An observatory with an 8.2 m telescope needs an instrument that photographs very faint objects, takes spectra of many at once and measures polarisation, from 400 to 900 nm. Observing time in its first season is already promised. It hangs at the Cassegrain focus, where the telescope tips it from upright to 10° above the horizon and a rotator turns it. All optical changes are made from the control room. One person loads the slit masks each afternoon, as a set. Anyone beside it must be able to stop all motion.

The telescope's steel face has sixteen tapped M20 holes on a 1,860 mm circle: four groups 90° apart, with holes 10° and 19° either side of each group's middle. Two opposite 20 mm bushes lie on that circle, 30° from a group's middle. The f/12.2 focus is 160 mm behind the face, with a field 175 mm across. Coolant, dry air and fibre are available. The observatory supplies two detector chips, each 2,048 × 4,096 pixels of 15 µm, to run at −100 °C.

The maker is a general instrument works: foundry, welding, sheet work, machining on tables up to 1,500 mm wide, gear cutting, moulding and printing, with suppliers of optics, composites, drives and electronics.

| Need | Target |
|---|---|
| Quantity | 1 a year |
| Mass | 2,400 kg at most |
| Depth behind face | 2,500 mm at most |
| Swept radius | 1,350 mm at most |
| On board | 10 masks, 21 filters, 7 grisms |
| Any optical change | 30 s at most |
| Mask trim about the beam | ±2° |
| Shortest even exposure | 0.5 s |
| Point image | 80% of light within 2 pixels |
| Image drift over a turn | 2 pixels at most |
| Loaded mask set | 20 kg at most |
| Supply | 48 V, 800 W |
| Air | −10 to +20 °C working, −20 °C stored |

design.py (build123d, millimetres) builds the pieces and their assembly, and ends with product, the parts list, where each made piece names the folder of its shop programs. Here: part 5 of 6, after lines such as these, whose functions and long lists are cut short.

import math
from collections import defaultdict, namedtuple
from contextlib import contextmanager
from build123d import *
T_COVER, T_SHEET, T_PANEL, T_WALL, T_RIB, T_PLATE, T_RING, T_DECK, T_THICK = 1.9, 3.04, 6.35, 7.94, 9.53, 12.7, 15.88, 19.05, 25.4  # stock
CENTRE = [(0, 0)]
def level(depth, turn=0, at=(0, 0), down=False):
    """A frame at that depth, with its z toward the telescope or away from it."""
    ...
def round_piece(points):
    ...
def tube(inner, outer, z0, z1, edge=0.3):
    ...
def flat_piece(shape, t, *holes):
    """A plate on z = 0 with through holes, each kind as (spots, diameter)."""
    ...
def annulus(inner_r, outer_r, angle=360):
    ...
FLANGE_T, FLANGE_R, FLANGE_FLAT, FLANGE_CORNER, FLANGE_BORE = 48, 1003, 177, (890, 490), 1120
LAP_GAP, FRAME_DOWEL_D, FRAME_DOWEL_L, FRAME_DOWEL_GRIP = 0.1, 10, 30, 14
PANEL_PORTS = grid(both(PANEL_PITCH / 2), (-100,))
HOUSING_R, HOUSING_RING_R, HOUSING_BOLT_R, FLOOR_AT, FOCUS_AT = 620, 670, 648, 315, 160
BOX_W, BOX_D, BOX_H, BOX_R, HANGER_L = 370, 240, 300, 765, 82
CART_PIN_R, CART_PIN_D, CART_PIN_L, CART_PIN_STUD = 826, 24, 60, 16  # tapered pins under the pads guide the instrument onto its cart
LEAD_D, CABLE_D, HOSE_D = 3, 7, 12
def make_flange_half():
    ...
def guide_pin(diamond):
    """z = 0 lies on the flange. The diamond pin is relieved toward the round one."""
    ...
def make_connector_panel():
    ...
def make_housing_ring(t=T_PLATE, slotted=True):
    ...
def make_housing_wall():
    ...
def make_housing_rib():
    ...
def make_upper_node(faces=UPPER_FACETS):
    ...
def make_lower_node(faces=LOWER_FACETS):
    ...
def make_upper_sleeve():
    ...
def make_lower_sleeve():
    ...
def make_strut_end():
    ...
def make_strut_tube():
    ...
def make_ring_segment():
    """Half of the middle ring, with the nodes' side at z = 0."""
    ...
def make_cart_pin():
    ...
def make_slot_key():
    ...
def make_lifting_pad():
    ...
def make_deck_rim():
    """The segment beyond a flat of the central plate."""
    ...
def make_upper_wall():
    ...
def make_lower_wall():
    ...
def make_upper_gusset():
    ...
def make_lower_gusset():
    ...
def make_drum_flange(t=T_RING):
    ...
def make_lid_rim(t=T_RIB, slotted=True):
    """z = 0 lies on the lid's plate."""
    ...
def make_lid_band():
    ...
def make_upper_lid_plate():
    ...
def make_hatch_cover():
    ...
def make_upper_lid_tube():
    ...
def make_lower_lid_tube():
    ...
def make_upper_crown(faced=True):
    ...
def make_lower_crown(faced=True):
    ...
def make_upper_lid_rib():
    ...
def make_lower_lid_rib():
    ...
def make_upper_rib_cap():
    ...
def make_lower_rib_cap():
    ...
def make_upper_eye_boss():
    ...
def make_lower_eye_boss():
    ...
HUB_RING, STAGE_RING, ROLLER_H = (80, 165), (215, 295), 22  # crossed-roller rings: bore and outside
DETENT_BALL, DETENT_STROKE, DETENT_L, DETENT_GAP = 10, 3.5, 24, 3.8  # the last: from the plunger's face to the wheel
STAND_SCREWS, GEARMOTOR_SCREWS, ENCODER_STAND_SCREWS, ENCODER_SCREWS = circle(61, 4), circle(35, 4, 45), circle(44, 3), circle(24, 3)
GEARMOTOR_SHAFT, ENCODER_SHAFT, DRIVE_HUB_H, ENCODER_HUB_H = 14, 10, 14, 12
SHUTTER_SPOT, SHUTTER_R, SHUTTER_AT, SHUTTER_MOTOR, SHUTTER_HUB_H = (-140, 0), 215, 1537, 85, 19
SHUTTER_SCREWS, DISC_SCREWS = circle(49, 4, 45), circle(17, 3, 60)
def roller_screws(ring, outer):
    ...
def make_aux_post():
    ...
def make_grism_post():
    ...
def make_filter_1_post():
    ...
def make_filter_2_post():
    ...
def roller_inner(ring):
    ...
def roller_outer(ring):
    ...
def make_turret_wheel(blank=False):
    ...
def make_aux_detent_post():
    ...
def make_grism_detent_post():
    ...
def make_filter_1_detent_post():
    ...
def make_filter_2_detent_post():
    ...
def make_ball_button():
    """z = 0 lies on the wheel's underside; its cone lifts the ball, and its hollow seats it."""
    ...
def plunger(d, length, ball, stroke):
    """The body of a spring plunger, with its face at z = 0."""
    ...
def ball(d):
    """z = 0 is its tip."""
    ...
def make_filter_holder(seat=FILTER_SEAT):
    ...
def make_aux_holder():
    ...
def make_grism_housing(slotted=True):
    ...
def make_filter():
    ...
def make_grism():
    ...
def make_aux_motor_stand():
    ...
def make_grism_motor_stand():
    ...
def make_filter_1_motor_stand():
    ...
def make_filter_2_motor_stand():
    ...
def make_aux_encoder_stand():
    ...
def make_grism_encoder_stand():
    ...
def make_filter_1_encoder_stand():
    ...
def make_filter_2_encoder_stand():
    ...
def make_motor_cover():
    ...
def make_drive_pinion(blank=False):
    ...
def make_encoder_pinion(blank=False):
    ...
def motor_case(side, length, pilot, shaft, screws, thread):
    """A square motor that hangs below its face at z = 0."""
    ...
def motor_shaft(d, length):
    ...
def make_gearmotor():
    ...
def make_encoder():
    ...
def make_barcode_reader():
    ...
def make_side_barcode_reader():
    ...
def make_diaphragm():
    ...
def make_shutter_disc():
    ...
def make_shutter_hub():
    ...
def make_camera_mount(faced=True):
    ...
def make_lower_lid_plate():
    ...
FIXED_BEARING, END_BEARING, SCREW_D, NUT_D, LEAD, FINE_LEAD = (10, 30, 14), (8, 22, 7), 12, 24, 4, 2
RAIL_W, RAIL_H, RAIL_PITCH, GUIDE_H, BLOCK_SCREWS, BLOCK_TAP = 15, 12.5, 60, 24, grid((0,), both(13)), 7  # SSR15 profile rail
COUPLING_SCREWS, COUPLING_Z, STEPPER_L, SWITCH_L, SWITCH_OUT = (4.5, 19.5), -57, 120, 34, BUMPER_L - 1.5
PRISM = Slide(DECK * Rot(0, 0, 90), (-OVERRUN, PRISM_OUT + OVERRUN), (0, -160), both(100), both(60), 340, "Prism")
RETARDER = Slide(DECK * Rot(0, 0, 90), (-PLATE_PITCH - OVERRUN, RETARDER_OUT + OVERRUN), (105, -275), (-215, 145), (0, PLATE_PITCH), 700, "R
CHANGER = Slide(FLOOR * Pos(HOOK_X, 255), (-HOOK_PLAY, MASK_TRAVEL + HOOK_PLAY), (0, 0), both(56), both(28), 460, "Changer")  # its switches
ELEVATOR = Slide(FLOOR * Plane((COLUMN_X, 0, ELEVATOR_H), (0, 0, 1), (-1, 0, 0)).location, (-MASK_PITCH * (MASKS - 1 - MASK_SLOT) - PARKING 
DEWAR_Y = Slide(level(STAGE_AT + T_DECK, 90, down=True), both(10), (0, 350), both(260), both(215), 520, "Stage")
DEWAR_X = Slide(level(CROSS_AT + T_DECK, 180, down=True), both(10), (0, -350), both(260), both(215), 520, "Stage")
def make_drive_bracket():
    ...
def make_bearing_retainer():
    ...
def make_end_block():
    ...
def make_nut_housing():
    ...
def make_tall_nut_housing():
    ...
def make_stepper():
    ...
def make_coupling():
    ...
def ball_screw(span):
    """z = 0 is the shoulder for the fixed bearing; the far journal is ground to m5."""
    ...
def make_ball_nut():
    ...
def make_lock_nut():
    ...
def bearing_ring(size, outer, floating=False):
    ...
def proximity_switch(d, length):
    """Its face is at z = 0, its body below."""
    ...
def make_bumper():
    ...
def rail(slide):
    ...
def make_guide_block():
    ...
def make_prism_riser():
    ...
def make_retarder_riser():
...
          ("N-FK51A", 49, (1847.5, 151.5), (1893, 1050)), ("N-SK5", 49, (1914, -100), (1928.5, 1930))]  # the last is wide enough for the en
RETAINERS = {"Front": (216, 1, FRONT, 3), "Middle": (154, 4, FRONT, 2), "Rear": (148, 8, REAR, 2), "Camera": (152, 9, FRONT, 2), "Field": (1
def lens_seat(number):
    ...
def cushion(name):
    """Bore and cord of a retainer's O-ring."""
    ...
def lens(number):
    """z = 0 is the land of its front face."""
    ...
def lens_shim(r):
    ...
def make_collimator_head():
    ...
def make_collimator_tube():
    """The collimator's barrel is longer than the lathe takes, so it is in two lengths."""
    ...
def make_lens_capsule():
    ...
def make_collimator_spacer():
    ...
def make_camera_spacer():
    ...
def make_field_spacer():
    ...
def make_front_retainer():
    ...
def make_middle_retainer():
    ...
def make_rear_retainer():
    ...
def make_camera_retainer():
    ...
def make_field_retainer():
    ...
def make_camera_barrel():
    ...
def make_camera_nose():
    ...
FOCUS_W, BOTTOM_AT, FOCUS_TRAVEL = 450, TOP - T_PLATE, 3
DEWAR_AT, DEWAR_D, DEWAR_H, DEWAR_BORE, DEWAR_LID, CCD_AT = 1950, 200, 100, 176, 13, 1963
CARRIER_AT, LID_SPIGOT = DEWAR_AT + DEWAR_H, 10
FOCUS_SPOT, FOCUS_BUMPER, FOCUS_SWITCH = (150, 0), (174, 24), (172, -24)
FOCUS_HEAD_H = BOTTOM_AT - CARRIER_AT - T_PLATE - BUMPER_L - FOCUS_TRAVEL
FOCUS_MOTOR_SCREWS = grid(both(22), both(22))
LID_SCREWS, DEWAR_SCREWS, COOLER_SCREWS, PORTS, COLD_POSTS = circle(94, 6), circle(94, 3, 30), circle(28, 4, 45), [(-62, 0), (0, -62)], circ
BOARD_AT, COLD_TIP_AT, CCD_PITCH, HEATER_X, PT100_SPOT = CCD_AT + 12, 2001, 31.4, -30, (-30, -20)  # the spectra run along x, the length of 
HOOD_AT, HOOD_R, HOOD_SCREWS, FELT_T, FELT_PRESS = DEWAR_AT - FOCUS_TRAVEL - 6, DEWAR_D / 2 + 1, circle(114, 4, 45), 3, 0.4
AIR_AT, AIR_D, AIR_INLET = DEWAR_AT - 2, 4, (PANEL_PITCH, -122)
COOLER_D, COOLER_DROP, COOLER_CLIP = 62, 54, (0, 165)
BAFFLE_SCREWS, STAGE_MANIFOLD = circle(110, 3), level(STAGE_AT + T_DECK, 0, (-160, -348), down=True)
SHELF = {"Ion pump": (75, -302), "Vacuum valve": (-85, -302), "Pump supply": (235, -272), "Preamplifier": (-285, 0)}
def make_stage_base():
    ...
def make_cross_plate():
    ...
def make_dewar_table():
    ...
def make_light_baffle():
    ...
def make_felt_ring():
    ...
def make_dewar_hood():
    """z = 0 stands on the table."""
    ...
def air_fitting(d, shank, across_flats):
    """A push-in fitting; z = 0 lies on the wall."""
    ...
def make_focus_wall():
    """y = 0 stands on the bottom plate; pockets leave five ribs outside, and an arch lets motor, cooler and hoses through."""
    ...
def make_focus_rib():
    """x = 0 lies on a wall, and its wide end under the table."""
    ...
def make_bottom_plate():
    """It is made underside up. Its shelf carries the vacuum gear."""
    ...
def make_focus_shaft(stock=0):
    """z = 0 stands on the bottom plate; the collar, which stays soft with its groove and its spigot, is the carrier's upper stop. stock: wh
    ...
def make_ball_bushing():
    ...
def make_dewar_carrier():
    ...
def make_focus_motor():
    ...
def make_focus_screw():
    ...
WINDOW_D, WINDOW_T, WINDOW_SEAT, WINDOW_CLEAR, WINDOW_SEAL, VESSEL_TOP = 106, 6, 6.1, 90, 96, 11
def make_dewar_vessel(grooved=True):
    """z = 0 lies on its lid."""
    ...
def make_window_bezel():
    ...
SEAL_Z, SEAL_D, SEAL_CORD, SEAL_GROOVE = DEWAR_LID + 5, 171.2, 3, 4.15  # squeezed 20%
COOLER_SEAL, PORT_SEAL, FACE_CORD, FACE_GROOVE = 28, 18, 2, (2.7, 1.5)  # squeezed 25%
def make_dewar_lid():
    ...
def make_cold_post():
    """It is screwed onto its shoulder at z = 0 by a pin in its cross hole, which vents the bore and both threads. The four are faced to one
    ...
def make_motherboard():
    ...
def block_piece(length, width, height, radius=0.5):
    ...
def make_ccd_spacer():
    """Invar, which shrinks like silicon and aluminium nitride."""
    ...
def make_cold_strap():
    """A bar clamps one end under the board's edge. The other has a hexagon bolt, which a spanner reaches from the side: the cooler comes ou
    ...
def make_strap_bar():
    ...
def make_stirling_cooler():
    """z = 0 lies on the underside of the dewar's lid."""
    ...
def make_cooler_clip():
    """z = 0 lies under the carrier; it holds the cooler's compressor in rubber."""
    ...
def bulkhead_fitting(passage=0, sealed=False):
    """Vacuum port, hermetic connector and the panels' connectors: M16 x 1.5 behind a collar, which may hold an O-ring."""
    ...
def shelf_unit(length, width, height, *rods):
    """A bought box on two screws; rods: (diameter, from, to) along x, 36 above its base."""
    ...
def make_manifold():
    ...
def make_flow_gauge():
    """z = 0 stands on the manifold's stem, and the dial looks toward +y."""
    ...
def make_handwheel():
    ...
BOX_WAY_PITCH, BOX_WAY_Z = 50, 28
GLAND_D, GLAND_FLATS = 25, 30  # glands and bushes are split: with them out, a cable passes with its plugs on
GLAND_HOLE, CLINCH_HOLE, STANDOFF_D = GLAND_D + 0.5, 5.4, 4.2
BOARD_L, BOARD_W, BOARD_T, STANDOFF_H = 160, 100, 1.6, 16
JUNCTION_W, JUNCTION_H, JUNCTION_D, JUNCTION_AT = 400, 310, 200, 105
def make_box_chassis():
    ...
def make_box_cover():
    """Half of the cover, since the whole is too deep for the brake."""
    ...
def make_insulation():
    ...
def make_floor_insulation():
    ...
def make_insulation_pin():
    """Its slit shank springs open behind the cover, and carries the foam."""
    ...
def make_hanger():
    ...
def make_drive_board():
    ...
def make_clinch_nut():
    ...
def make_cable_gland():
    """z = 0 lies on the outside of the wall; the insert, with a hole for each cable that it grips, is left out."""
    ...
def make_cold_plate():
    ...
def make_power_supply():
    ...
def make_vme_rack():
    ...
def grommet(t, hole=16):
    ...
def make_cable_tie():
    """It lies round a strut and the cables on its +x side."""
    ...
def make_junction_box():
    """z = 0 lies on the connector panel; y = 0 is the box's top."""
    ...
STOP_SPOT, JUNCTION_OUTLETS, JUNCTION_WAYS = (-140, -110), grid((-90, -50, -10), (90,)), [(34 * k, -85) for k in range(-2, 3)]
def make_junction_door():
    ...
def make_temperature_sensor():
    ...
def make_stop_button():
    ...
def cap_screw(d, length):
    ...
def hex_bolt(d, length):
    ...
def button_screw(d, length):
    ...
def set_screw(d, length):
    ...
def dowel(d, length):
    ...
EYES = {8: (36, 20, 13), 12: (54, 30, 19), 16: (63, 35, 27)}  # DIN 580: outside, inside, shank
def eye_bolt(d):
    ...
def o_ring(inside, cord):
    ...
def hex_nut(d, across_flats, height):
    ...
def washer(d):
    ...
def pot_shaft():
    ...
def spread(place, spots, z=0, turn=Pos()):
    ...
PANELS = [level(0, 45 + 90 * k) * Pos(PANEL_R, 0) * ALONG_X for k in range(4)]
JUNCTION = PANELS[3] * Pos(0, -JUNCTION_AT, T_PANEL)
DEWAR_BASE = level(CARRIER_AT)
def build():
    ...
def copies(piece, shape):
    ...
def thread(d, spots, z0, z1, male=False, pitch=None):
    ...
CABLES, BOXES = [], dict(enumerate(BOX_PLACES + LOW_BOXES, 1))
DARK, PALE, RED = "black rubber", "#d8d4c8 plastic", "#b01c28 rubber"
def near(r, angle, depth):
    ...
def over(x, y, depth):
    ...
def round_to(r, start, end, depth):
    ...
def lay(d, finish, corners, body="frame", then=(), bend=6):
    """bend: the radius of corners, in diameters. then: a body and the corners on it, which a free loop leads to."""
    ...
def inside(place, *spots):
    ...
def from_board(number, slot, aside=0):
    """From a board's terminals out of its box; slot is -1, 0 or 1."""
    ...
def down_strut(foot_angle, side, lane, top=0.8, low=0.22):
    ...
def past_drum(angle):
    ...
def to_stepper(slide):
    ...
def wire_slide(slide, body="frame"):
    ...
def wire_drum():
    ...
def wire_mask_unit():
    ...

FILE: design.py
def wire_stage():
    shelf = lambda name, *spots: inside(level(BOTTOM_AT) * Pos(*SHELF[name]), *spots)
    cooler = lambda *spots: inside(DEWAR_BASE * Pos(0, 0, -COOLER_DROP), *spots)
    down = lambda slot: from_board(1, slot) + down_strut(300, 1, slot - 5, low=0.17) + past_drum(318 + slot)
    lay(CABLE_D, DARK, down(1) + [over(350, -300, 1790)] + to_stepper(DEWAR_Y))
    lay(CABLE_D, DARK, down(0) + [over(345, -350, 1790)], then=("dewar y", to_stepper(DEWAR_X)))
    lay(CABLE_D, DARK, down(-1) + [over(400, -330, 1790), over(440, -290, 1850)], then=("dewar x", inside(level(BOTTOM_AT) * Pos(*FOCUS_SPOT), (270, -50, 40), (260, 0, 32), (210, 0, 32))))
    for k, ((x, _), finish, d) in enumerate(zip(JUNCTION_OUTLETS, (DARK, PALE, DARK), (CABLE_D, CABLE_D, 12))):
        start = inside(JUNCTION, (0.8 * x, -JUNCTION_H / 2 - 38, 30), (0.8 * x, -225, 30), (x, -255, 110), (x, -JUNCTION_H - 100, 110))
        run = start + [near(990, 312 + k, 720), near(838, 311.5 + 1.2 * k, 1020)] + past_drum(311 + 1.2 * k) + [over(330 + 20 * k, -420, 1800), over(345 + 30 * k, -440, 1860)]
        lay(d, finish, run, bend=12, then=(("dewar x", shelf("Preamplifier", (520, -365, 95), (110, -340, 90), (0, -170, 40), (0, -70, 40))), ("dewar x", shelf("Pump supply", (100, -20, 40), (90, 0, 35), (38, 0, 35))),
                                           ("focus", cooler((470, -60, 20), (430, 300, 0), (100, 430, 0), (0, 410, 0), (0, 330, 0))))[k])
    lay(5, RED, shelf("Pump supply", (-38, 0, 35)) + shelf("Ion pump", (85, 30, 35)), "dewar x")
    lay(LEAD_D, "#e06a20 plastic", inside(BOXES[7], (0, 90, BOX_WAY_Z), (0, BOX_W / 2 + 64, BOX_WAY_Z)) + down_strut(120, -1, 2.5, top=0.74) + past_drum(100) + [over(-120, 430, 1800)], bend=15,
        then=("dewar x", shelf("Preamplifier", (200, 400, 110), (220, 330, -110), (-130, 120, -110), (-150, 45, 50), (-50, 45, 50))))
    lay(CABLE_D, PALE, inside(DEWAR_BASE * Pos(*PORTS[0]), (0, 0, -29), (0, 0, -60), (-60, 0, -60)), "focus", ("dewar x", shelf("Preamplifier", (90, 0, 34), (50, 0, 34))))
    lay(HOSE_D, "stainless steel", inside(DEWAR_BASE * Pos(*PORTS[1]), (0, 0, -29), (0, 0, -72), (0, -50, -72)), "focus", ("dewar x", shelf("Ion pump", (-98, 70, 36), (-98, 22, 36))))
    for side in (-1, 1):
        lay(HOSE_D, RED, barb(STAGE_MANIFOLD, side, 1)[::-1] + [over(-300, -440 - 14 * side, 1930)], bend=12, then=("focus", cooler((-400 + 14 * side, -160, 90), (-380 + 14 * side, 280 - 20 * side, 50), (-31, 280 - 20 * side, 0))))
    switch = level(CARRIER_AT + T_PLATE) * Pos(*FOCUS_SWITCH, SWITCH_L - SWITCH_OUT)
    lay(LEAD_D, DARK, inside(switch, (0, 0, 0), (0, 0, 14), (22, 0, 14), (22, -10, -30)), "focus", ("dewar x", inside(level(BOTTOM_AT) * Pos(*FOCUS_SPOT), (70, -40, 60), (190, -44, 45), (190, -30, 45))), bend=4)
    pins = lambda aside: [over(PORTS[0][0], aside, depth) for depth in (2008, CARRIER_AT - 14)]
    for side in (-1, 1):  # flexible leads in the vacuum
        y = side * CCD_PITCH / 2
        lay(2, "copper", [over(-31.5, y, CCD_AT + 0.5), over(-70, y, CCD_AT + 0.5), over(-70, y, 1992)] + pins(4.5 * side), "focus", bend=4)
    lay(2, RED, [over(x, 1.5, BOARD_AT + 8) for x in (HEATER_X - 7.5, PORTS[0][0])] + pins(1.5), "focus", bend=4)
    lay(1.5, PALE, [over(x, PT100_SPOT[1], BOARD_AT + 7) for x in (PT100_SPOT[0] - 5, PORTS[0][0] + 6)] + [over(PORTS[0][0] + 6, PT100_SPOT[1], 1994)] + pins(-1.5), "focus", bend=4)
    wire_slide(DEWAR_Y)
    wire_slide(DEWAR_X, "dewar y")


def wire_supply():
    """Each box has its own cable from the junction box, round the mask housing under the flange."""
    lane = lambda k: FLANGE_T + 30 + 9 * (k % 5)
    ring_r = lambda k: HOUSING_RING_R + 4 + 9 * (k // 5)

    def from_junction(k, turn_to):
        x, y = JUNCTION_WAYS[k // 2]
        x += 8 * (k % 2) - 4
        angle = 315 + math.degrees(x / 950)
        return inside(JUNCTION, (x, -JUNCTION_H / 2 + 38, 35), (x, y, 35), (x, y, -55)) + [near(925, angle, lane(k)), near(860, 316, lane(k))] + round_to(ring_r(k), 316, turn_to, lane(k))

    for k, (number, angle) in enumerate(((6, None), (5, 262), (4, 202), (3, 142), (7, 162), (1, 374), (2, 434), (8, 452))):
        box = BOXES[number]
        run = from_junction(k, angle) if angle else from_junction(k, 321)[:5]
        run += [near(HOUSING_RING_R, angle, FLOOR_AT + 60)] if number > 6 else inside(box, (-20, -BOX_W / 2 - 68, -35))
        lay(CABLE_D, PALE, run + inside(box, (0, -BOX_W / 2 - 68, BOX_WAY_Z), (0, -140, BOX_WAY_Z), (0, -93, 38)))
        if number != 7:
            lay(5, DARK, inside(box, (0, -35, 59), (0, -35, 85), (0, 1, 85), (0, 1, 28)), bend=3.5)
    for k, port in enumerate(spread(PANELS[0], PANEL_PORTS, T_PANEL - 14)):
        lay(CABLE_D, DARK, from_junction(8 + k, 398) + inside(port, (0, 0, -110), (0, 0, 0)))
    for k, port in enumerate(spread(PANELS[1], PANEL_PORTS, T_PANEL - 14)):
        lay(LEAD_D, "yellow plastic", inside(port, (0, 0, 0), (0, 0, -60)) + [near(700, 145 + k, 125), near(660, 158 + k, 380)] + inside(BOXES[7], (10 * k - 5, -BOX_W / 2 - 85, BOX_WAY_Z), (10 * k - 5, -93, BOX_WAY_Z + 2)), bend=20)
    lay(5, DARK, inside(JUNCTION, (-80, -JUNCTION_H / 2, 25), (STOP_SPOT[0], -JUNCTION_H / 2, 25), (*STOP_SPOT, 100), (*STOP_SPOT, JUNCTION_D - 40)))


def barb(manifold, side, row):
    x, z = MANIFOLD_BARBS[side + 1 + row]
    return inside(manifold, (x, BARB_L + 50, z), (x, BARB_L, z))


def to_plate(number, side, drop=0):
    """Into a box and on to a barb of its cold plate; with a drop, the hose rises to the box from below."""
    x, y = side * BOX_WAY_PITCH, -BOX_W / 2 - 50
    rise = [(-125 + 14 * side, y + 6, drop), (x - 20, y, 130)] if drop else []
    return inside(BOXES[number], *rise, (x, y, BOX_WAY_Z), (x, 18 - BOX_W / 2, BOX_WAY_Z), (x, -132, T_SHEET + 7), (x, -111, T_SHEET + 7))


def plumb():
    hose = lambda corners, bend=30: lay(HOSE_D, RED, corners, bend=bend)
    coupler = lambda k: inside(PANELS[2] * Pos(*PANEL_PORTS[k], T_PANEL - 14), (0, 0, 0), (0, 0, -50))
    along_rib = lambda k: [near(330, 282 + 4 * k, 700 - 15 * k), near(520, 303 + 2 * k, 865), near(715, 310 + 2 * k, 1030), near(765, 314 + k, 1130)] + past_drum(314.5 + 1.2 * k) + [over(120, -470 - 15 * k, 1790)]
    hose(coupler(1) + [near(945, 228, 430), near(750, 236, 620), near(610, 249, 680), near(640, 264, 520)] + barb(FLANGE_MANIFOLD, -1, 1))
    hose(barb(FLANGE_MANIFOLD, -1, 0)[::-1] + [near(690, 262, 440), near(650, 270, 530)] + round_to(660, 290, 305, 520) + to_plate(6, -1, 340))
    for a, b in ((6, 1), (1, 2), (3, 4), (4, 5)):
        hose(to_plate(a, 1, 340)[::-1] + round_to(680, 60 * a - 25, 60 * a + 5, 510) + to_plate(b, -1, 340))
    hose(to_plate(2, 1, 250)[::-1] + to_plate(8, 1))
    hose(to_plate(8, -1)[::-1] + inside(BOXES[7], (-40, 250, -45), (0, 170, -45), (0, -150, -45), (-40, -240, -60)) + to_plate(7, -1))
    hose(to_plate(7, 1)[::-1] + to_plate(3, -1, 250))
    hose(to_plate(5, 1, 340)[::-1] + [near(640, 266, 540), near(680, 274, 480)] + barb(FLANGE_MANIFOLD, 1, 0))
    hose(barb(FLANGE_MANIFOLD, 1, 1)[::-1] + [near(600, 275, 560)] + along_rib(1) + barb(STAGE_MANIFOLD, 1, 0))
    hose(coupler(0) + [near(950, 226, 440), near(760, 234, 640), near(500, 250, 690)] + along_rib(0) + barb(STAGE_MANIFOLD, -1, 0))
    air = inside(PANELS[2] * Pos(*AIR_INLET, T_PANEL - 14), (0, 0, 0), (0, 0, -22)) + [near(945, 230, 450), near(760, 237, 655), near(500, 252, 710)] + along_rib(2)[:3] + [near(765, 319, 1130)] + past_drum(320.5)
    lay(AIR_D, "blue plastic", air + [over(420, -320, 1790), over(470, -250, 1870)], bend=12, then=("dewar x", [over(440, -60, AIR_AT), over(380, 0, AIR_AT), over(HOOD_R + 21, 0, AIR_AT)]))


def wire():
    wire_supply()
    wire_mask_unit()
    wire_drum()
    wire_stage()
    plumb()


if __name__ == "__main__":
    build()
    wire()
    assembly = Compound(children=[
        *copies("Deck", make_deck()),  # Deck
        *copies("Deck rim", make_deck_rim()),  # Deck rim
        *copies("Upper wall", make_upper_wall()),  # Upper wall
        *copies("Drum flange", make_drum_flange()),  # Drum flange
        *copies("Upper gusset", make_upper_gusset()),  # Upper gusset
        *copies("Lower wall", make_lower_wall()),  # Lower wall
        *copies("Lower gusset", make_lower_gusset()),  # Lower gusset
        *copies("Diaphragm", make_diaphragm()),  # Diaphragm
        *copies("Aux post", make_aux_post()),  # Aux post
        *copies("Grism post", make_grism_post()),  # Grism post
        *copies("Filter 1 post", make_filter_1_post()),  # Filter 1 post
        *copies("Filter 2 post", make_filter_2_post()),  # Filter 2 post
        *copies("Prism riser", make_prism_riser()),  # Prism riser
        *copies("Drive bracket", make_drive_bracket()),  # Drive bracket
        *copies("Bearing retainer", make_bearing_retainer()),  # Bearing retainer
        *copies("Nut housing", make_nut_housing()),  # Nut housing
        *copies("End block", make_end_block()),  # End block
        *copies("Prism cell", make_prism_cell()),  # Prism cell
        *copies("Prism carriage", make_prism_carriage()),  # Prism carriage
        *copies("Retarder riser", make_retarder_riser()),  # Retarder riser
        *copies("Tall nut housing", make_tall_nut_housing()),  # Tall nut housing
        *copies("Retarder carriage", make_retarder_carriage()),  # Retarder carriage
        *copies("Cell clamp ring", make_cell_clamp_ring()),  # Cell clamp ring
        *copies("Pot pinion", make_pot_pinion()),  # Pot pinion
        *copies("Wave plate cell", make_wave_plate_cell()),  # Wave plate cell
        *copies("Worm bracket", make_worm_bracket()),  # Worm bracket
        *copies("Worm", make_worm()),  # Worm
        *copies("Aux encoder stand", make_aux_encoder_stand()),  # Aux encoder stand
        *copies("Encoder pinion", make_encoder_pinion()),  # Encoder pinion
        *copies("Aux motor stand", make_aux_motor_stand()),  # Aux motor stand
        *copies("Drive pinion", make_drive_pinion()),  # Drive pinion
        *copies("Turret wheel", make_turret_wheel()),  # Turret wheel
        *copies("Aux detent post", make_aux_detent_post()),  # Aux detent post
        *copies("Grism detent post", make_grism_detent_post()),  # Grism detent post
        *copies("Filter 1 detent post", make_filter_1_detent_post()),  # Filter 1 detent post
        *copies("Filter 2 detent post", make_filter_2_detent_post()),  # Filter 2 detent post
        *copies("Aux holder", make_aux_holder()),  # Aux holder
        *copies("Grism encoder stand", make_grism_encoder_stand()),  # Grism encoder stand
        *copies("Grism motor stand", make_grism_motor_stand()),  # Grism motor stand
        *copies("Grism housing", make_grism_housing()),  # Grism housing
        *copies("Filter 1 encoder stand", make_filter_1_encoder_stand()),  # Filter 1 encoder stand
        *copies("Filter 1 motor stand", make_filter_1_motor_stand()),  # Filter 1 motor stand
        *copies("Filter holder", make_filter_holder()),  # Filter holder
        *copies("Filter 2 encoder stand", make_filter_2_encoder_stand()),  # Filter 2 encoder stand
        *copies("Upper lid plate", make_upper_lid_plate()),  # Upper lid plate
        *copies("Lid rim", make_lid_rim()),  # Lid rim
        *copies("Upper lid tube", make_upper_lid_tube()),  # Upper lid tube
        *copies("Lid band", make_lid_band()),  # Lid band
        *copies("Upper lid rib", make_upper_lid_rib()),  # Upper lid rib
        *copies("Upper crown", make_upper_crown()),  # Upper crown
        *copies("Upper rib cap", make_upper_rib_cap()),  # Upper rib cap
        *copies("Upper eye boss", make_upper_eye_boss()),  # Upper eye boss
        *copies("Hatch cover", make_hatch_cover()),  # Hatch cover
        *copies("Lower lid plate", make_lower_lid_plate()),  # Lower lid plate
        *copies("Lower lid tube", make_lower_lid_tube()),  # Lower lid tube
        *copies("Camera mount", make_camera_mount()),  # Camera mount
        *copies("Lower lid rib", make_lower_lid_rib()),  # Lower lid rib
        *copies("Lower crown", make_lower_crown()),  # Lower crown
        *copies("Lower rib cap", make_lower_rib_cap()),  # Lower rib cap
        *copies("Lower eye boss", make_lower_eye_boss()),  # Lower eye boss
        *copies("Shutter hub", make_shutter_hub()),  # Shutter hub
        *copies("Shutter disc", make_shutter_disc()),  # Shutter disc
        *copies("Filter 2 motor stand", make_filter_2_motor_stand()),  # Filter 2 motor stand
        *copies("Motor cover", make_motor_cover()),  # Motor cover

        *copies("Collimator tube", make_collimator_tube()),  # Collimator tube
        *copies("Lens capsule", make_lens_capsule()),  # Lens capsule
        *copies("Middle retainer", make_middle_retainer()),  # Middle retainer
        *copies("Rear retainer", make_rear_retainer()),  # Rear retainer
        *copies("Collimator head", make_collimator_head()),  # Collimator head
        *copies("Collimator spacer", make_collimator_spacer()),  # Collimator spacer
        *copies("Front retainer", make_front_retainer()),  # Front retainer
        *copies("Camera barrel", make_camera_barrel()),  # Camera barrel
        *copies("Camera spacer", make_camera_spacer()),  # Camera spacer
        *copies("Camera retainer", make_camera_retainer()),  # Camera retainer
        *copies("Camera nose", make_camera_nose()),  # Camera nose
        *copies("Field spacer", make_field_spacer()),  # Field spacer
        *copies("Field retainer", make_field_retainer()),  # Field retainer
        *copies("Ring segment", make_ring_segment()),  # Ring segment
        *copies("Lifting pad", make_lifting_pad()),  # Lifting pad
        *copies("Lower node", make_lower_node()),  # Lower node
        *copies("Strut end", make_strut_end()),  # Strut end
        *copies("Upper node", make_upper_node()),  # Upper node
        *copies("Lower sleeve", make_lower_sleeve()),  # Lower sleeve
        *copies("Upper sleeve", make_upper_sleeve()),  # Upper sleeve
        *copies("Flange half", make_flange_half()),  # Flange half
        *copies("Housing floor", make_housing_floor()),  # Housing floor
        *copies("Housing wall", make_housing_wall()),  # Housing wall
        *copies("Housing ring", make_housing_ring()),  # Housing ring
        *copies("Housing rib", make_housing_rib()),  # Housing rib
        *copies("Mask post", make_mask_post()),  # Mask post
        *copies("Mask motor stand", make_mask_motor_stand()),  # Mask motor stand
        *copies("Changer riser", make_changer_riser()),  # Changer riser
        *copies("Changer carriage", make_changer_carriage()),  # Changer carriage
        *copies("Mask table", make_mask_table()),  # Mask table
        *copies("Stop fork", make_stop_fork()),  # Stop fork
        *copies("Stage spring", make_stage_spring()),  # Stage spring
        *copies("Mask guide", make_mask_guide()),  # Mask guide
        *copies("Mask frame", make_mask_frame()),  # Mask frame
        *copies("Mask clamp ring", make_mask_clamp_ring()),  # Mask clamp ring
        *copies("Changer arm", make_changer_arm()),  # Changer arm
        *copies("Elevator column", make_elevator_column()),  # Elevator column
        *copies("Elevator riser", make_elevator_riser()),  # Elevator riser
        *copies("Elevator carriage", make_elevator_carriage()),  # Elevator carriage
        *copies("Stocker back", make_stocker_back()),  # Stocker back
        *copies("Stocker comb", make_stocker_comb()),  # Stocker comb
        *copies("Mask key", make_mask_key()),  # Mask key
        *copies("Mask hatch", make_mask_hatch()),  # Mask hatch
        *copies("Light sleeve", make_light_sleeve()),  # Light sleeve
        *copies("Connector panel", make_connector_panel()),  # Connector panel
        *copies("Hanger", make_hanger()),  # Hanger
        *copies("Box chassis", make_box_chassis()),  # Box chassis
        *copies("Drive board", make_drive_board()),  # Drive board
        *copies("Box cover", make_box_cover()),  # Box cover
        *copies("Insulation", make_insulation()),  # Insulation
        *copies("Floor insulation", make_floor_insulation()),  # Floor insulation
        *copies("Junction box", make_junction_box()),  # Junction box
        *copies("Junction door", make_junction_door()),  # Junction door
        *copies("Stage base", make_stage_base()),  # Stage base
        *copies("Light baffle", make_light_baffle()),  # Light baffle
        *copies("Felt ring", make_felt_ring()),  # Felt ring
        *copies("Dewar hood", make_dewar_hood()),  # Dewar hood
        *copies("Stage riser", make_stage_riser()),  # Stage riser
        *copies("Cross plate", make_cross_plate()),  # Cross plate
        *copies("Dewar table", make_dewar_table()),  # Dewar table
        *copies("Focus shaft", make_focus_shaft()),  # Focus shaft
        *copies("Focus wall", make_focus_wall()),  # Focus wall
        *copies("Focus rib", make_focus_rib()),  # Focus rib
        *copies("Dewar carrier", make_dewar_carrier()),  # Dewar carrier
        *copies("Dewar lid", make_dewar_lid()),  # Dewar lid
        *copies("Cold post", make_cold_post()),  # Cold post
        *copies("Cold strap", make_cold_strap()),  # Cold strap
        *copies("CCD spacer", make_ccd_spacer()),  # CCD spacer
        *copies("Strap bar", make_strap_bar()),  # Strap bar
        *copies("Dewar vessel", make_dewar_vessel()),  # Dewar vessel
        *copies("Window bezel", make_window_bezel()),  # Window bezel
        *copies("Bottom plate", make_bottom_plate()),  # Bottom plate
        *copies("Dowel 8x25", dowel(8, 25)),  # Dowel 8x25
        *copies("Dowel 12x50", dowel(12, 50)),  # Dowel 12x50
        *copies("Dowel 10x90", dowel(10, 90)),  # Dowel 10x90
        *copies("Dowel 10x30", dowel(FRAME_DOWEL_D, FRAME_DOWEL_L)),  # Dowel 10x30
        *copies("Round guide pin", guide_pin(False)),  # Round guide pin
        *copies("Diamond guide pin", guide_pin(True)),  # Diamond guide pin
        *copies("Dowel 4x12", dowel(4, 12)),  # Dowel 4x12
        *copies("Dowel 3x6", dowel(3, 6)),  # Dowel 3x6
        *copies("Slot key", make_slot_key()),  # Slot key
        *copies("Cart pin", make_cart_pin()),  # Cart pin
        *copies("Prism rail", rail(PRISM)),  # Prism rail
        *copies("Guide block", make_guide_block()),  # Guide block
        *copies("Limit switch", proximity_switch(8, SWITCH_L)),  # Limit switch
        *copies("Thin nut M8", hex_nut(8, 13, 4)),  # Thin nut M8
        *copies("Bumper", make_bumper()),  # Bumper
        *copies("Fixed bearing outer", bearing_ring(FIXED_BEARING, True)),  # Fixed bearing outer
        *copies("Fixed bearing inner", bearing_ring(FIXED_BEARING, False)),  # Fixed bearing inner
        *copies("Prism ball screw", ball_screw(PRISM.span)),  # Prism ball screw
        *copies("Lock nut", make_lock_nut()),  # Lock nut
        *copies("Coupling", make_coupling()),  # Coupling
        *copies("Stepper", make_stepper()),  # Stepper
        *copies("Stepper rotor", motor_shaft(8, 21)),  # Stepper rotor
        *copies("Ball nut", make_ball_nut()),  # Ball nut
        *copies("End bearing outer", bearing_ring(END_BEARING, True, floating=True)),  # End bearing outer
        *copies("End bearing inner", bearing_ring(END_BEARING, False, floating=True)),  # End bearing inner
        *copies("Wollaston prism", make_wollaston_prism()),  # Wollaston prism
        *copies("Clocking screw", set_screw(4, 8)),  # Clocking screw
        *copies("Retarder rail", rail(RETARDER)),  # Retarder rail
        *copies("Retarder ball screw", ball_screw(RETARDER.span)),  # Retarder ball screw
        *copies("Terminal box", make_terminal_box()),  # Terminal box
        *copies("Thin bearing outer", bearing_ring(THIN_BEARING, True)),  # Thin bearing outer
        *copies("Thin bearing inner", bearing_ring(THIN_BEARING, False)),  # Thin bearing inner
        *copies("Wide washer", tube(4.3, 12, 0, 1, 0.1)),  # Wide washer
        *copies("Index switch", make_index_switch()),  # Index switch
        *copies("Index magnet", round_piece([(0, 0), (2, 0, 0.2), (2, 2, 0.2), (0, 2)])),  # Index magnet
        *copies("Potentiometer", make_potentiometer()),  # Potentiometer
        *copies("Potentiometer shaft", pot_shaft()),  # Potentiometer shaft
        *copies("Half-wave plate", glass_disc(PLATE_D, PLATE_T)),  # Half-wave plate
        *copies("Worm bearing outer", bearing_ring(WORM_BEARING, True)),  # Worm bearing outer
        *copies("Worm bearing inner", bearing_ring(WORM_BEARING, False)),  # Worm bearing inner
        *copies("Small stepper", motor_case(35, 36, 22, 5, SMALL_MOTOR_SCREWS, 3)),  # Small stepper
        *copies("Small stepper rotor", motor_shaft(5, 26)),  # Small stepper rotor
        *copies("Quarter-wave plate", glass_disc(PLATE_D, PLATE_T)),  # Quarter-wave plate
        *copies("Hub ring inner", roller_inner(HUB_RING)),  # Hub ring inner
        *copies("Hub ring outer", roller_outer(HUB_RING)),  # Hub ring outer
        *copies("Barcode reader", make_barcode_reader()),  # Barcode reader
        *copies("Side barcode reader", make_side_barcode_reader()),  # Side barcode reader
        *copies("Encoder", make_encoder()),  # Encoder
        *copies("Encoder shaft", motor_shaft(ENCODER_SHAFT, 30)),  # Encoder shaft
        *copies("Gearmotor", make_gearmotor()),  # Gearmotor
        *copies("Gearmotor shaft", motor_shaft(GEARMOTOR_SHAFT, 46)),  # Gearmotor shaft
        *copies("Detent plunger", plunger(16, DETENT_L, DETENT_BALL, DETENT_STROKE)),  # Detent plunger
        *copies("Detent ball", ball(DETENT_BALL)),  # Detent ball
        *copies("Ball button", make_ball_button()),  # Ball button
        *copies("Filter", make_filter()),  # Filter
        *copies("Grism", make_grism()),  # Grism
        *copies("Eye bolt M12", eye_bolt(12)),  # Eye bolt M12
        *copies("Eye bolt M8", eye_bolt(8)),  # Eye bolt M8
        *copies("Tube grommet", grommet(T_WALL + 0.3)),  # Tube grommet
        *copies("Blanking plug", grommet(T_WALL + 0.3, hole=0)),  # Blanking plug
        *copies("Plate grommet", grommet(T_PLATE)),  # Plate grommet
        *copies("Temperature sensor", make_temperature_sensor()),  # Temperature sensor
        *copies("Shutter motor", motor_case(SHUTTER_MOTOR, 95, 60, GEARMOTOR_SHAFT, SHUTTER_SCREWS, 6)),  # Shutter motor
        *copies("Shutter rotor", motor_shaft(GEARMOTOR_SHAFT, 33)),  # Shutter rotor
        *copies("Shutter flag switch", proximity_switch(12, 50)),  # Shutter flag switch
        *copies("Thin nut M12", hex_nut(12, 18, 6)),  # Thin nut M12
        *copies("Lens 5", lens(5)),  # Lens 5
        *copies("Lens 4", lens(4)),  # Lens 4
        *copies("Lens 6", lens(6)),  # Lens 6
        *copies("Lens 7", lens(7)),  # Lens 7
        *copies("Lens 8", lens(8)),  # Lens 8
        *copies("Lens 3", lens(3)),  # Lens 3
        *copies("Lens 2", lens(2)),  # Lens 2
        *copies("Lens 1", lens(1)),  # Lens 1
        *copies("Lens 12", lens(12)),  # Lens 12
        *copies("Lens 11", lens(11)),  # Lens 11
        *copies("Lens 10", lens(10)),  # Lens 10
        *copies("Lens 9", lens(9)),  # Lens 9
        *copies("Lens 13", lens(13)),  # Lens 13
        *copies("Lens 14", lens(14)),  # Lens 14
        *copies("Lens shim 208", lens_shim(lens_seat(1))),  # Lens shim 208
        *copies("Lens shim 140", lens_shim(lens_seat(6))),  # Lens shim 140
        *copies("Lens shim 144", lens_shim(lens_seat(9))),  # Lens shim 144
        *copies("Front cushion", o_ring(*cushion("Front"))),  # Front cushion
        *copies("Middle cushion", o_ring(*cushion("Middle"))),  # Middle cushion
        *copies("Rear cushion", o_ring(*cushion("Rear"))),  # Rear cushion
        *copies("Camera cushion", o_ring(*cushion("Camera"))),  # Camera cushion
        *copies("Field cushion", o_ring(*cushion("Field"))),  # Field cushion
        *copies("Eye bolt M16", eye_bolt(16)),  # Eye bolt M16
        *copies("Strut tube", make_strut_tube()),  # Strut tube
        *copies("Cable tie", make_cable_tie()),  # Cable tie
        *copies("Floor grommet", grommet(T_RING)),  # Floor grommet
        *copies("Stage ring inner", roller_inner(STAGE_RING)),  # Stage ring inner
        *copies("Stage ring outer", roller_outer(STAGE_RING)),  # Stage ring outer
        *copies("Changer rail", rail(CHANGER)),  # Changer rail
        *copies("Changer ball screw", ball_screw(CHANGER.span)),  # Changer ball screw
        *copies("Dowel 6x30", dowel(6, 30)),  # Dowel 6x30
        *copies("Ball plunger", plunger(8, PLUNGER_L, PLUNGER_BALL, PLUNGER_STROKE)),  # Ball plunger
        *copies("Plunger ball", ball(PLUNGER_BALL)),  # Plunger ball
        *copies("Spring anchor", make_spring_anchor()),  # Spring anchor
        *copies("Shoulder screw", make_shoulder_screw()),  # Shoulder screw
        *copies("Thumb screw", make_thumb_screw()),  # Thumb screw
        *copies("Slit mask", make_slit_mask()),  # Slit mask
        *copies("Mask shim", flat_piece(annulus(1.55, 3), SHEET_SHIM)),  # Mask shim
        *copies("Dowel 8x50", dowel(FINGER_D, 50)),  # Dowel 8x50
        *copies("Elevator rail", rail(ELEVATOR)),  # Elevator rail
        *copies("Elevator ball screw", ball_screw(ELEVATOR.span)),  # Elevator ball screw
        *copies("Dowel 6x18", dowel(6, 18)),  # Dowel 6x18
        *copies("Magnet strip", make_magnet_strip()),  # Magnet strip
        *copies("Coolant manifold", make_manifold()),  # Coolant manifold
        *copies("Handwheel", make_handwheel()),  # Handwheel
        *copies("Flow gauge", make_flow_gauge()),  # Flow gauge
        *copies("Power inlet", bulkhead_fitting()),  # Power inlet
        *copies("Panel nut", hex_nut(16, 19, 3)),  # Panel nut
        *copies("Fibre inlet", bulkhead_fitting()),  # Fibre inlet
        *copies("Coolant coupler", bulkhead_fitting(8)),  # Coolant coupler
        *copies("Air inlet", air_fitting(8, 14, 13)),  # Air inlet
        *copies("Air nozzle", air_fitting(5, 4, 9)),  # Air nozzle
        *copies("Clinch nut", make_clinch_nut()),  # Clinch nut
        *copies("Insulation pin", make_insulation_pin()),  # Insulation pin
        *copies("Sheet grommet", grommet(T_SHEET)),  # Sheet grommet
        *copies("Cable gland", make_cable_gland()),  # Cable gland
        *copies("Gland nut", hex_nut(GLAND_D, GLAND_FLATS, 3.5)),  # Gland nut
        *copies("Cold plate", make_cold_plate()),  # Cold plate
        *copies("Power supply", make_power_supply()),  # Power supply
        *copies("Standoff", tube(3, STANDOFF_D, 0, STANDOFF_H, 0.1)),  # Standoff
        *copies("VME rack", make_vme_rack()),  # VME rack
        *copies("Nut M8", hex_nut(8, 13, 6.8)),  # Nut M8
        *copies("Safety relay", make_power_supply()),  # Safety relay
        *copies("Stop button", make_stop_button()),  # Stop button
        *copies("Button nut", tube(22, 30, 0, 6)),  # Button nut
        *copies("Stage rail", rail(DEWAR_Y)),  # Stage rail
        *copies("Stage ball screw", ball_screw(DEWAR_Y.span)),  # Stage ball screw
        *copies("Fine ball nut", make_ball_nut()),  # Fine ball nut
        *copies("Ball bushing", make_ball_bushing()),  # Ball bushing
        *copies("Focus ball nut", make_ball_nut()),  # Focus ball nut
        *copies("Dewar seal", o_ring(171, SEAL_CORD)),  # Dewar seal
        *copies("Cooler seal", o_ring(COOLER_SEAL, FACE_CORD)),  # Cooler seal
        *copies("Port seal", o_ring(PORT_SEAL, FACE_CORD)),  # Port seal
        *copies("Window seal", o_ring(WINDOW_SEAL, FACE_CORD)),  # Window seal
        *copies("Getter", block_piece(30, 16, 6, 2)),  # Getter
        *copies("Stirling cooler", make_stirling_cooler()),  # Stirling cooler
        *copies("Cooler clip", make_cooler_clip()),  # Cooler clip
        *copies("Vacuum port", bulkhead_fitting(10, True)),  # Vacuum port
        *copies("Feedthrough", bulkhead_fitting(sealed=True)),  # Feedthrough
        *copies("Motherboard", make_motherboard()),  # Motherboard
        *copies("CCD", block_piece(63, 31, 1)),  # CCD
        *copies("Heater", block_piece(15, 20, 4)),  # Heater
        *copies("Platinum sensor", block_piece(10, 4, 2)),  # Platinum sensor
        *copies("Dewar window", glass_disc(WINDOW_D, WINDOW_T)),  # Dewar window
        *copies("Focus motor", make_focus_motor()),  # Focus motor
        *copies("Focus motor sleeve", tube(8, 20, 20.1, FOCUS_HEAD_H)),  # Focus motor sleeve
        *copies("Focus ball screw", make_focus_screw()),  # Focus ball screw
        *copies("Ion pump", shelf_unit(170, 90, 78)),  # Ion pump
        *copies("Pump clamp", glass_disc(44, 26)),  # Pump clamp
        *copies("Vacuum valve", shelf_unit(60, 60, 66, (24, -60, 49))),  # Vacuum valve
        *copies("Pump supply", shelf_unit(76, 70, 70)),  # Pump supply
        *copies("Preamplifier", shelf_unit(100, 140, 78, (34, -110, 0))),  # Preamplifier
        *copies("Washer M8", washer(8)),  # Washer M8
        *copies("Washer M16", washer(16)),  # Washer M16
        *copies("Washer M20", washer(20)),  # Washer M20
        *copies("Button screw M4x8", button_screw(4, 8)),  # Button screw M4x8
        *copies("Screw M8x30", cap_screw(8, 30)),  # Screw M8x30
        *copies("Screw M4x60", cap_screw(4, 60)),  # Screw M4x60
        *copies("Screw M4x16", cap_screw(4, 16)),  # Screw M4x16
        *copies("Set screw M4x8", set_screw(4, 8)),  # Set screw M4x8
        *copies("Screw M6x25", cap_screw(6, 25)),  # Screw M6x25
        *copies("Screw M4x14", cap_screw(4, 14)),  # Screw M4x14
        *copies("Screw M6x20", cap_screw(6, 20)),  # Screw M6x20
        *copies("Screw M4x80", cap_screw(4, 80)),  # Screw M4x80
        *copies("Screw M4x30", cap_screw(4, 30)),  # Screw M4x30
        *copies("Button screw M4x10", button_screw(4, 10)),  # Button screw M4x10
        *copies("Button screw M3x8", button_screw(3, 8)),  # Button screw M3x8
        *copies("Button screw M3x5", button_screw(3, 5)),  # Button screw M3x5
        *copies("Set screw M3x5", set_screw(3, 5)),  # Set screw M3x5
        *copies("Screw M3x12", cap_screw(3, 12)),  # Screw M3x12
        *copies("Set screw M3x4", set_screw(3, 4)),  # Set screw M3x4
        *copies("Screw M5x30", cap_screw(5, 30)),  # Screw M5x30
        *copies("Set screw M5x10", set_screw(5, 10)),  # Set screw M5x10
        *copies("Screw M5x16", cap_screw(5, 16)),  # Screw M5x16
        *copies("Screw M5x12", cap_screw(5, 12)),  # Screw M5x12
        *copies("Bolt M12x40", hex_bolt(12, 40)),  # Bolt M12x40
        *copies("Set screw M5x16", set_screw(5, 16)),  # Set screw M5x16
        *copies("Screw M6x16", cap_screw(6, 16)),  # Screw M6x16
        *copies("Bolt M8x50", hex_bolt(8, 50)),  # Bolt M8x50
        *copies("Bolt M8x25", hex_bolt(8, 25)),  # Bolt M8x25
        *copies("Screw M16x55", cap_screw(16, 55)),  # Screw M16x55
        *copies("Screw M16x100", cap_screw(16, 100)),  # Screw M16x100
        *copies("Screw M12x35", cap_screw(12, 35)),  # Screw M12x35
        *copies("Screw M10x25", cap_screw(10, 25)),  # Screw M10x25
        *copies("Bolt M4x8", hex_bolt(4, 8)),  # Bolt M4x8
        *copies("Bolt M16x45", hex_bolt(16, 45)),  # Bolt M16x45
        *copies("Screw M5x35", cap_screw(5, 35)),  # Screw M5x35
        *copies("Screw M8x35", cap_screw(8, 35)),  # Screw M8x35
        *copies("Screw M4x20", cap_screw(4, 20)),  # Screw M4x20
        *copies("Screw M10x35", cap_screw(10, 35)),  # Screw M10x35
        *copies("Screw M8x20", cap_screw(8, 20)),  # Screw M8x20
        *copies("Screw M4x22", cap_screw(4, 22)),  # Screw M4x22
        *copies("Screw M8x100", cap_screw(8, 100)),  # Screw M8x100
        *copies("Screw M6x30", cap_screw(6, 30)),  # Screw M6x30
        *copies("Screw M5x20", cap_screw(5, 20)),  # Screw M5x20
        *copies("Screw M5x25", cap_screw(5, 25)),  # Screw M5x25
        *copies("Bolt M20x65", hex_bolt(20, 65)),  # Bolt M20x65
    ])

    CREAM, BLUE, BLACK, GREY = "#e8d7a6 paint", "#6c76a6 paint", "#1c1c1e paint", "#3c3a38 paint"
    made = {
        ("aluminium 6061-T6", CREAM): ["Flange half", "Ring segment", "Upper node", "Lower node"],
        ("aluminium 5052-H32", CREAM): ["Housing floor", "Housing wall", "Housing ring", "Housing rib", "Hatch cover", "Mask hatch"],
        ("mild steel S235", CREAM): ["Deck", "Deck rim", "Upper wall", "Lower wall", "Drum flange", "Upper gusset", "Lower gusset", "Upper lid plate", "Lower lid plate",
            "Lid rim", "Lid band", "Upper lid tube", "Lower lid tube", "Upper lid rib", "Lower lid rib", "Upper crown", "Lower crown", "Upper rib cap", "Lower rib cap",
            "Camera mount", "Lifting pad", "Upper eye boss", "Lower eye boss"],
        ("mild steel S235", BLUE): ["Strut end"],
        ("aluminium 5052-H32", BLACK): ["Connector panel", "Diaphragm", "Shutter disc", "Box chassis"],
        ("aluminium 5052-H32", GREY): ["Box cover"],
        ("aluminium 5052-H32", "#c9c2ac paint"): ["Junction box", "Junction door"],
        ("aluminium 6061-T6", "black anodised"): ["Turret wheel", "Aux holder", "Filter holder", "Grism housing", "Prism cell", "Prism carriage", "Retarder carriage",
            "Mask table", "Mask guide", "Shutter hub", "Motor cover", "Stage base", "Cross plate", "Dewar table", "Light baffle", "Focus wall", "Bottom plate",
            "Dewar carrier", "Stage riser", "Drive bracket", "End block", "Nut housing", "Tall nut housing", "Hanger", "Light sleeve", "Dewar hood", "Focus rib"],
        ("aluminium 6061-T6", "aluminium"): ["Aux post", "Grism post", "Filter 1 post", "Filter 2 post", "Mask post", "Aux motor stand", "Grism motor stand",
            "Filter 1 motor stand", "Filter 2 motor stand", "Mask motor stand", "Aux encoder stand", "Grism encoder stand", "Filter 1 encoder stand",
            "Filter 2 encoder stand", "Prism riser", "Retarder riser", "Changer riser", "Elevator riser", "Worm bracket", "Elevator column", "Elevator carriage",
            "Stocker back", "Stocker comb", "Changer carriage", "Changer arm", "Dewar vessel", "Dewar lid", "Aux detent post", "Grism detent post", "Filter 1 detent post",
            "Filter 2 detent post", "Stop fork", "Mask key"],
        ("stainless steel 304", "stainless steel"): ["Bearing retainer", "Drive pinion", "Cell clamp ring", "Mask clamp ring", "Stage spring"],
        ("aluminium 5052-H32", "black anodised"): ["Window bezel"],
        ("stainless steel 430", "stainless steel"): ["Mask frame"],
        ("stainless steel 303", "stainless steel"): ["Worm", "Upper sleeve", "Lower sleeve"],
        ("case-hardening steel 16MnCr5", "steel"): ["Focus shaft"],
        ("brass C360", "brass"): ["Encoder pinion", "Pot pinion", "Wave plate cell", "Collimator spacer", "Camera spacer", "Field spacer", "Lens capsule",
            "Front retainer", "Middle retainer", "Rear retainer", "Camera retainer", "Field retainer"],
        ("brass C360", "#5a4632 paint"): ["Collimator head", "Collimator tube", "Camera barrel", "Camera nose"],
        ("PC", "clear"): ["Cold post"],
        ("copper", "copper"): ["Cold strap", "Strap bar"],
        ("foam", "dark grey foam"): ["Insulation", "Floor insulation"],
        ("felt", "black felt"): ["Felt ring"],
        ("FR4", "green plastic"): ["Drive board"],
    }
    bought = {
        "Strut tube": {"bought": "carbon-fibre tube 80 x 60, high modulus, cut and cross-drilled to order", "material": "carbon fibre", "finish": BLUE, "grams": 3500},
        "Cable tie": {"bought": "cable tie 4.8 x 370", "material": "plastic", "finish": "black plastic", "grams": 2, "flexible": True},
        "Slot key": {"bought": "hardened slot tenon 20, with round shank 12", "material": "steel", "finish": "blackened steel", "grams": 40},
        "Eye bolt M8": {"bought": "eye bolt DIN 580 M8", "material": "steel", "finish": "zinc steel", "grams": 60, "threads": thread(8, CENTRE, 0, -EYES[8][2], True)},
        "Eye bolt M12": {"bought": "eye bolt DIN 580 M12", "material": "steel", "finish": CREAM, "grams": 180, "threads": thread(12, CENTRE, 0, -EYES[12][2], True)},
        "Eye bolt M16": {"bought": "eye bolt DIN 580 M16", "material": "steel", "finish": CREAM, "grams": 280, "threads": thread(16, CENTRE, 0, -EYES[16][2], True)},
        "Hub ring inner": {"bought": "crossed-roller ring 80 x 165 x 22, sealed, drilled to order", "material": "steel", "finish": "steel", "grams": 1100},
        "Hub ring outer": {"bought": "crossed-roller ring 80 x 165 x 22, sealed, drilled to order", "material": "steel", "finish": "steel", "grams": 1500, "threads": thread(5, roller_screws(HUB_RING, True), ROLLER_H, 0)},
        "Stage ring inner": {"bought": "crossed-roller ring 215 x 295 x 22, sealed, drilled to order", "material": "steel", "finish": "steel", "grams": 2400},
        "Stage ring outer": {"bought": "crossed-roller ring 215 x 295 x 22, sealed, drilled to order", "material": "steel", "finish": "steel", "grams": 2900, "threads": thread(5, roller_screws(STAGE_RING, True), ROLLER_H, 0)},
        "Gearmotor": {"bought": "stepper gearmotor 60 mm, 25:1, 4 N m, 24 V 1.4 A, with power-off brake", "material": "steel", "finish": BLACK, "grams": 1750, "threads": thread(5, GEARMOTOR_SCREWS, 0, -12.5)},
        "Gearmotor shaft": {"bought": "stepper gearmotor 60 mm, 25:1, 4 N m, 24 V 1.4 A, with power-off brake", "material": "steel", "finish": "steel", "grams": 75},
        "Encoder": {"bought": "absolute multi-turn encoder 58 mm, 24 V", "material": "aluminium", "finish": "aluminium", "grams": 280, "threads": thread(4, ENCODER_SCREWS, 0, -10)},
        "Encoder shaft": {"bought": "absolute multi-turn encoder 58 mm, 24 V", "material": "steel", "finish": "steel", "grams": 35},
        "Detent plunger": {"bought": "spring plunger M16 x 24 with 10 mm ball, 41 to 86 N, thread-locked", "material": "steel", "finish": "blackened steel", "grams": 22, "threads": thread(16, CENTRE, 0, -DETENT_L, True)},
        "Detent ball": {"bought": "spring plunger M16 x 24 with 10 mm ball, 41 to 86 N, thread-locked", "material": "steel", "finish": "steel", "grams": 4},
        "Ball button": {"bought": "hardened ball button 20 for spring plungers, press-in", "material": "steel", "finish": "steel", "grams": 11},
        "Clocking screw": {"bought": "nylon-tipped set screw M4 x 8", "material": "stainless steel", "finish": "stainless steel", "grams": 0.6, "threads": thread(4, CENTRE, 0, -8, True)},
        "Index switch": {"bought": "Hall switch, NPN, 24 V", "material": "plastic", "finish": "black plastic", "grams": 3},
        "Index magnet": {"bought": "MAGNET 4x2"},
        "Barcode reader": {"bought": "barcode reader 5 V", "material": "plastic", "finish": "black plastic", "grams": 60},
        "Side barcode reader": {"bought": "barcode reader 5 V, side window", "material": "plastic", "finish": "black plastic", "grams": 60},
        "Filter": {"bought": "coated glass filter 135 x 10", "material": "glass", "finish": "clear", "grams": 360},
        "Grism": {"bought": "grism 110, 300 grooves/mm, crown glass", "material": "glass", "finish": "clear", "grams": 1800},
        "Wollaston prism": {"bought": "quartz Wollaston prism 120 x 56", "material": "glass", "finish": "clear", "grams": 1680},
        "Half-wave plate": {"bought": "achromatic half-wave plate 126", "material": "glass", "finish": "clear", "grams": 660},
        "Quarter-wave plate": {"bought": "achromatic quarter-wave plate 126", "material": "glass", "finish": "clear", "grams": 660},
        **{f"Lens {n}": {"bought": f"coated {'collimator' if n < 9 else 'camera'} lens L{n}, {glass}", "material": "glass", "finish": "clear"} for n, (glass, *_) in enumerate(LENSES, 1)},
        **{f"Lens shim {d}": {"bought": f"polyimide shim ring {d} x {GEL}", "material": "plastic", "finish": "amber plastic", "grams": 0.3} for d in {2 * lens_seat(n) for n in GELLED}},
        **{f"{name} cushion": {"bought": "ORING {}x{}".format(*cushion(name)), "material": "silicone"} for name in RETAINERS},
        "Cart pin": {"bought": "hardened taper locating pin 24 x 60, with M12 stud", "material": "steel", "finish": "blackened steel", "grams": 150, "threads": thread(12, CENTRE, 0, -CART_PIN_STUD, True)},
        "Round guide pin": {"bought": "hardened locating pin DIN 6321 B 20", "material": "steel", "finish": "steel", "grams": 62},
        "Diamond guide pin": {"bought": "hardened diamond locating pin 19.5 g6 x 22, shank 12 n6", "material": "steel", "finish": "steel", "grams": 46},
        "Shutter motor": {"bought": "stepper motor 85 mm, 2.1 N m, 24 V 1.4 A", "material": "steel", "finish": BLACK, "grams": 2700, "threads": thread(6, SHUTTER_SCREWS, 0, -15)},
        "Shutter rotor": {"bought": "stepper motor 85 mm, 2.1 N m, 24 V 1.4 A", "material": "steel", "finish": "steel", "grams": 60},
        "Shutter flag switch": {"bought": "inductive proximity switch M12 x 1, 4 mm on all metals, NPN, 24 V", "material": "brass", "finish": "nickel", "grams": 30, "threads": thread(12, CENTRE, 0, -46, True, 1)},
        "Limit switch": {"bought": "inductive proximity switch M8 x 1, 4 mm on all metals, NPN, 24 V", "material": "stainless steel", "finish": "stainless steel", "grams": 12, "threads": thread(8, CENTRE, 0, -30, True, 1)},
        "Stepper": {"bought": "stepper motor 60 mm, 0.9 N m, 24 V 1.4 A, with 0.8 N m power-off brake", "material": "steel", "finish": BLACK, "grams": 1150},
        "Stepper rotor": {"bought": "stepper motor 60 mm, 0.9 N m, 24 V 1.4 A, with 0.8 N m power-off brake", "material": "steel", "finish": "steel", "grams": 15},
        "Coupling": {"bought": "set-screw disc coupling 25 x 24, bores 8", "material": "aluminium", "finish": "aluminium", "grams": 24, "threads": [{"male": False, "d": 4, "pitch": 0.7, "from": [12.5, 0, z], "to": [3, 0, z]} for z in COUPLING_SCREWS]},
        "Lock nut": {"bought": "self-locking bearing nut M10 x 1", "material": "steel", "finish": "blackened steel", "grams": 14, "threads": thread(10, CENTRE, 0, 11, False, 1)},
        "Fixed bearing outer": {"bought": "double-row angular-contact ball bearing 3200 C2, 10 x 30 x 14", "material": "steel", "finish": "steel", "grams": 36},
        "Fixed bearing inner": {"bought": "double-row angular-contact ball bearing 3200 C2, 10 x 30 x 14", "material": "steel", "finish": "steel", "grams": 14},
        "End bearing outer": {"bought": "deep-groove ball bearing 8 x 22 x 7, sealed (608-2RS)", "material": "steel", "finish": "steel", "grams": 9},
        "End bearing inner": {"bought": "deep-groove ball bearing 8 x 22 x 7, sealed (608-2RS)", "material": "steel", "finish": "steel", "grams": 4},
        "Worm bearing outer": {"bought": "BEARING 625"},
        "Worm bearing inner": {"bought": "BEARING 625"},
        "Thin bearing outer": {"bought": "thin-section four-point ball bearing 140 x 156 x 8", "material": "steel", "finish": "steel", "grams": 110},
        "Thin bearing inner": {"bought": "thin-section four-point ball bearing 140 x 156 x 8", "material": "steel", "finish": "steel", "grams": 70},
        "Prism ball screw": {"bought": "ball screw 12 x 4 with flanged nut", "material": "steel", "finish": "steel", "threads": thread(10, CENTRE, -28, -14, True, 1)},
        "Retarder ball screw": {"bought": "ball screw 12 x 4 with flanged nut", "material": "steel", "finish": "steel", "threads": thread(10, CENTRE, -28, -14, True, 1)},
        "Changer ball screw": {"bought": "ball screw 12 x 4 with flanged nut", "material": "steel", "finish": "steel", "threads": thread(10, CENTRE, -28, -14, True, 1)},
        "Elevator ball screw": {"bought": "ball screw 12 x 4 with flanged nut", "material": "steel", "finish": "steel", "threads": thread(10, CENTRE, -28, -14, True, 1)},
        "Stage ball screw": {"bought": "ball screw 12 x 2 with preloaded flanged nut", "material": "steel", "finish": "steel", "threads": thread(10, CENTRE, -28, -14, True, 1)},
        "Ball nut": {"bought": "ball screw 12 x 4 with flanged nut", "material": "steel", "finish": "steel", "grams": 120},
        "Fine ball nut": {"bought": "ball screw 12 x 2 with preloaded flanged nut", "material": "steel", "finish": "steel", "grams": 120},
        "Focus ball screw": {"bought": "ball screw 12 x 4 with flanged nut", "material": "steel", "finish": "steel", "grams": 62},
        "Focus ball nut": {"bought": "ball screw 12 x 4 with flanged nut", "material": "steel", "finish": "steel", "grams": 120},
        "Prism rail": {"bought": "linear guide SSR15 with wipers", "material": "steel", "finish": "steel"},
        "Retarder rail": {"bought": "linear guide SSR15 with wipers", "material": "steel", "finish": "steel"},
        "Changer rail": {"bought": "linear guide SSR15 with wipers", "material": "steel", "finish": "steel"},
        "Elevator rail": {"bought": "linear guide SSR15 with wipers", "material": "steel", "finish": "steel"},
        "Stage rail": {"bought": "linear guide SSR15 with wipers", "material": "steel", "finish": "steel"},
        "Guide block": {"bought": "linear guide SSR15 with wipers", "material": "steel", "finish": "steel", "grams": 100, "threads": thread(4, BLOCK_SCREWS, GUIDE_H, GUIDE_H - BLOCK_TAP)},
        "Bumper": {"bought": "polyurethane bumper 10 x 14, 70 Shore D", "material": "rubber", "finish": "black rubber", "grams": 1},
        "Small stepper": {"bought": "stepper motor 35 mm, 0.1 N m, 24 V 0.8 A", "material": "steel", "finish": BLACK, "grams": 170, "threads": thread(3, SMALL_MOTOR_SCREWS, 0, -7.5)},
        "Small stepper rotor": {"bought": "stepper motor 35 mm, 0.1 N m, 24 V 0.8 A", "material": "steel", "finish": "steel", "grams": 7},
        "Potentiometer": {"bought": "ten-turn servo potentiometer 10 k, with slip clutch", "material": "plastic", "finish": "blue plastic", "grams": 20},
        "Potentiometer shaft": {"bought": "ten-turn servo potentiometer 10 k, with slip clutch", "material": "steel", "finish": "steel", "grams": 6},
        "Slit mask": {"bought": "carbon-fibre mask sheet 0.1, slits cut at the observatory", "material": "carbon fibre", "finish": "black plastic", "grams": 5, "flexible": True},
        "Mask shim": {"bought": "shim washer DIN 988 3 x 6 x 0.15", "material": "stainless steel", "finish": "stainless steel", "grams": 0.02},
        "Magnet strip": {"bought": "neodymium bar magnet 122 x 20 x 6", "material": "steel", "finish": "nickel", "grams": 110},
        "Ball bushing": {"bought": "flanged linear ball bushing LMF20L", "material": "steel", "finish": "steel", "grams": 260},
        "Focus motor": {"bought": "stepper gearmotor 60 mm, self-locking worm 40:1, 0.9 N m, hollow shaft, 24 V 0.4 A", "material": "aluminium", "finish": BLACK, "grams": 1600, "threads": thread(5, FOCUS_MOTOR_SCREWS, 0, 13)},
        "Focus motor sleeve": {"bought": "stepper gearmotor 60 mm, self-locking worm 40:1, 0.9 N m, hollow shaft, 24 V 0.4 A", "material": "steel", "finish": "steel", "grams": 90},
        "Dewar seal": {"bought": "ORING 171x3", "material": "rubber FKM"},
        "Cooler seal": {"bought": "ORING 28x2", "material": "rubber FKM"},
        "Port seal": {"bought": "ORING 18x2", "material": "rubber FKM"},
        "Window seal": {"bought": "ORING 96x2", "material": "rubber FKM"},
        "Dewar window": {"bought": "fused silica window 106 x 6", "material": "glass", "finish": "clear", "grams": 116},
        "CCD spacer": {"bought": "Invar 36 block 66 x 31 x 11, lapped to height with its CCD", "material": "Invar", "finish": "stainless steel", "grams": 182},
        "Getter": {"bought": "charcoal getter in a gauze can", "material": "copper", "finish": "copper", "grams": 6},
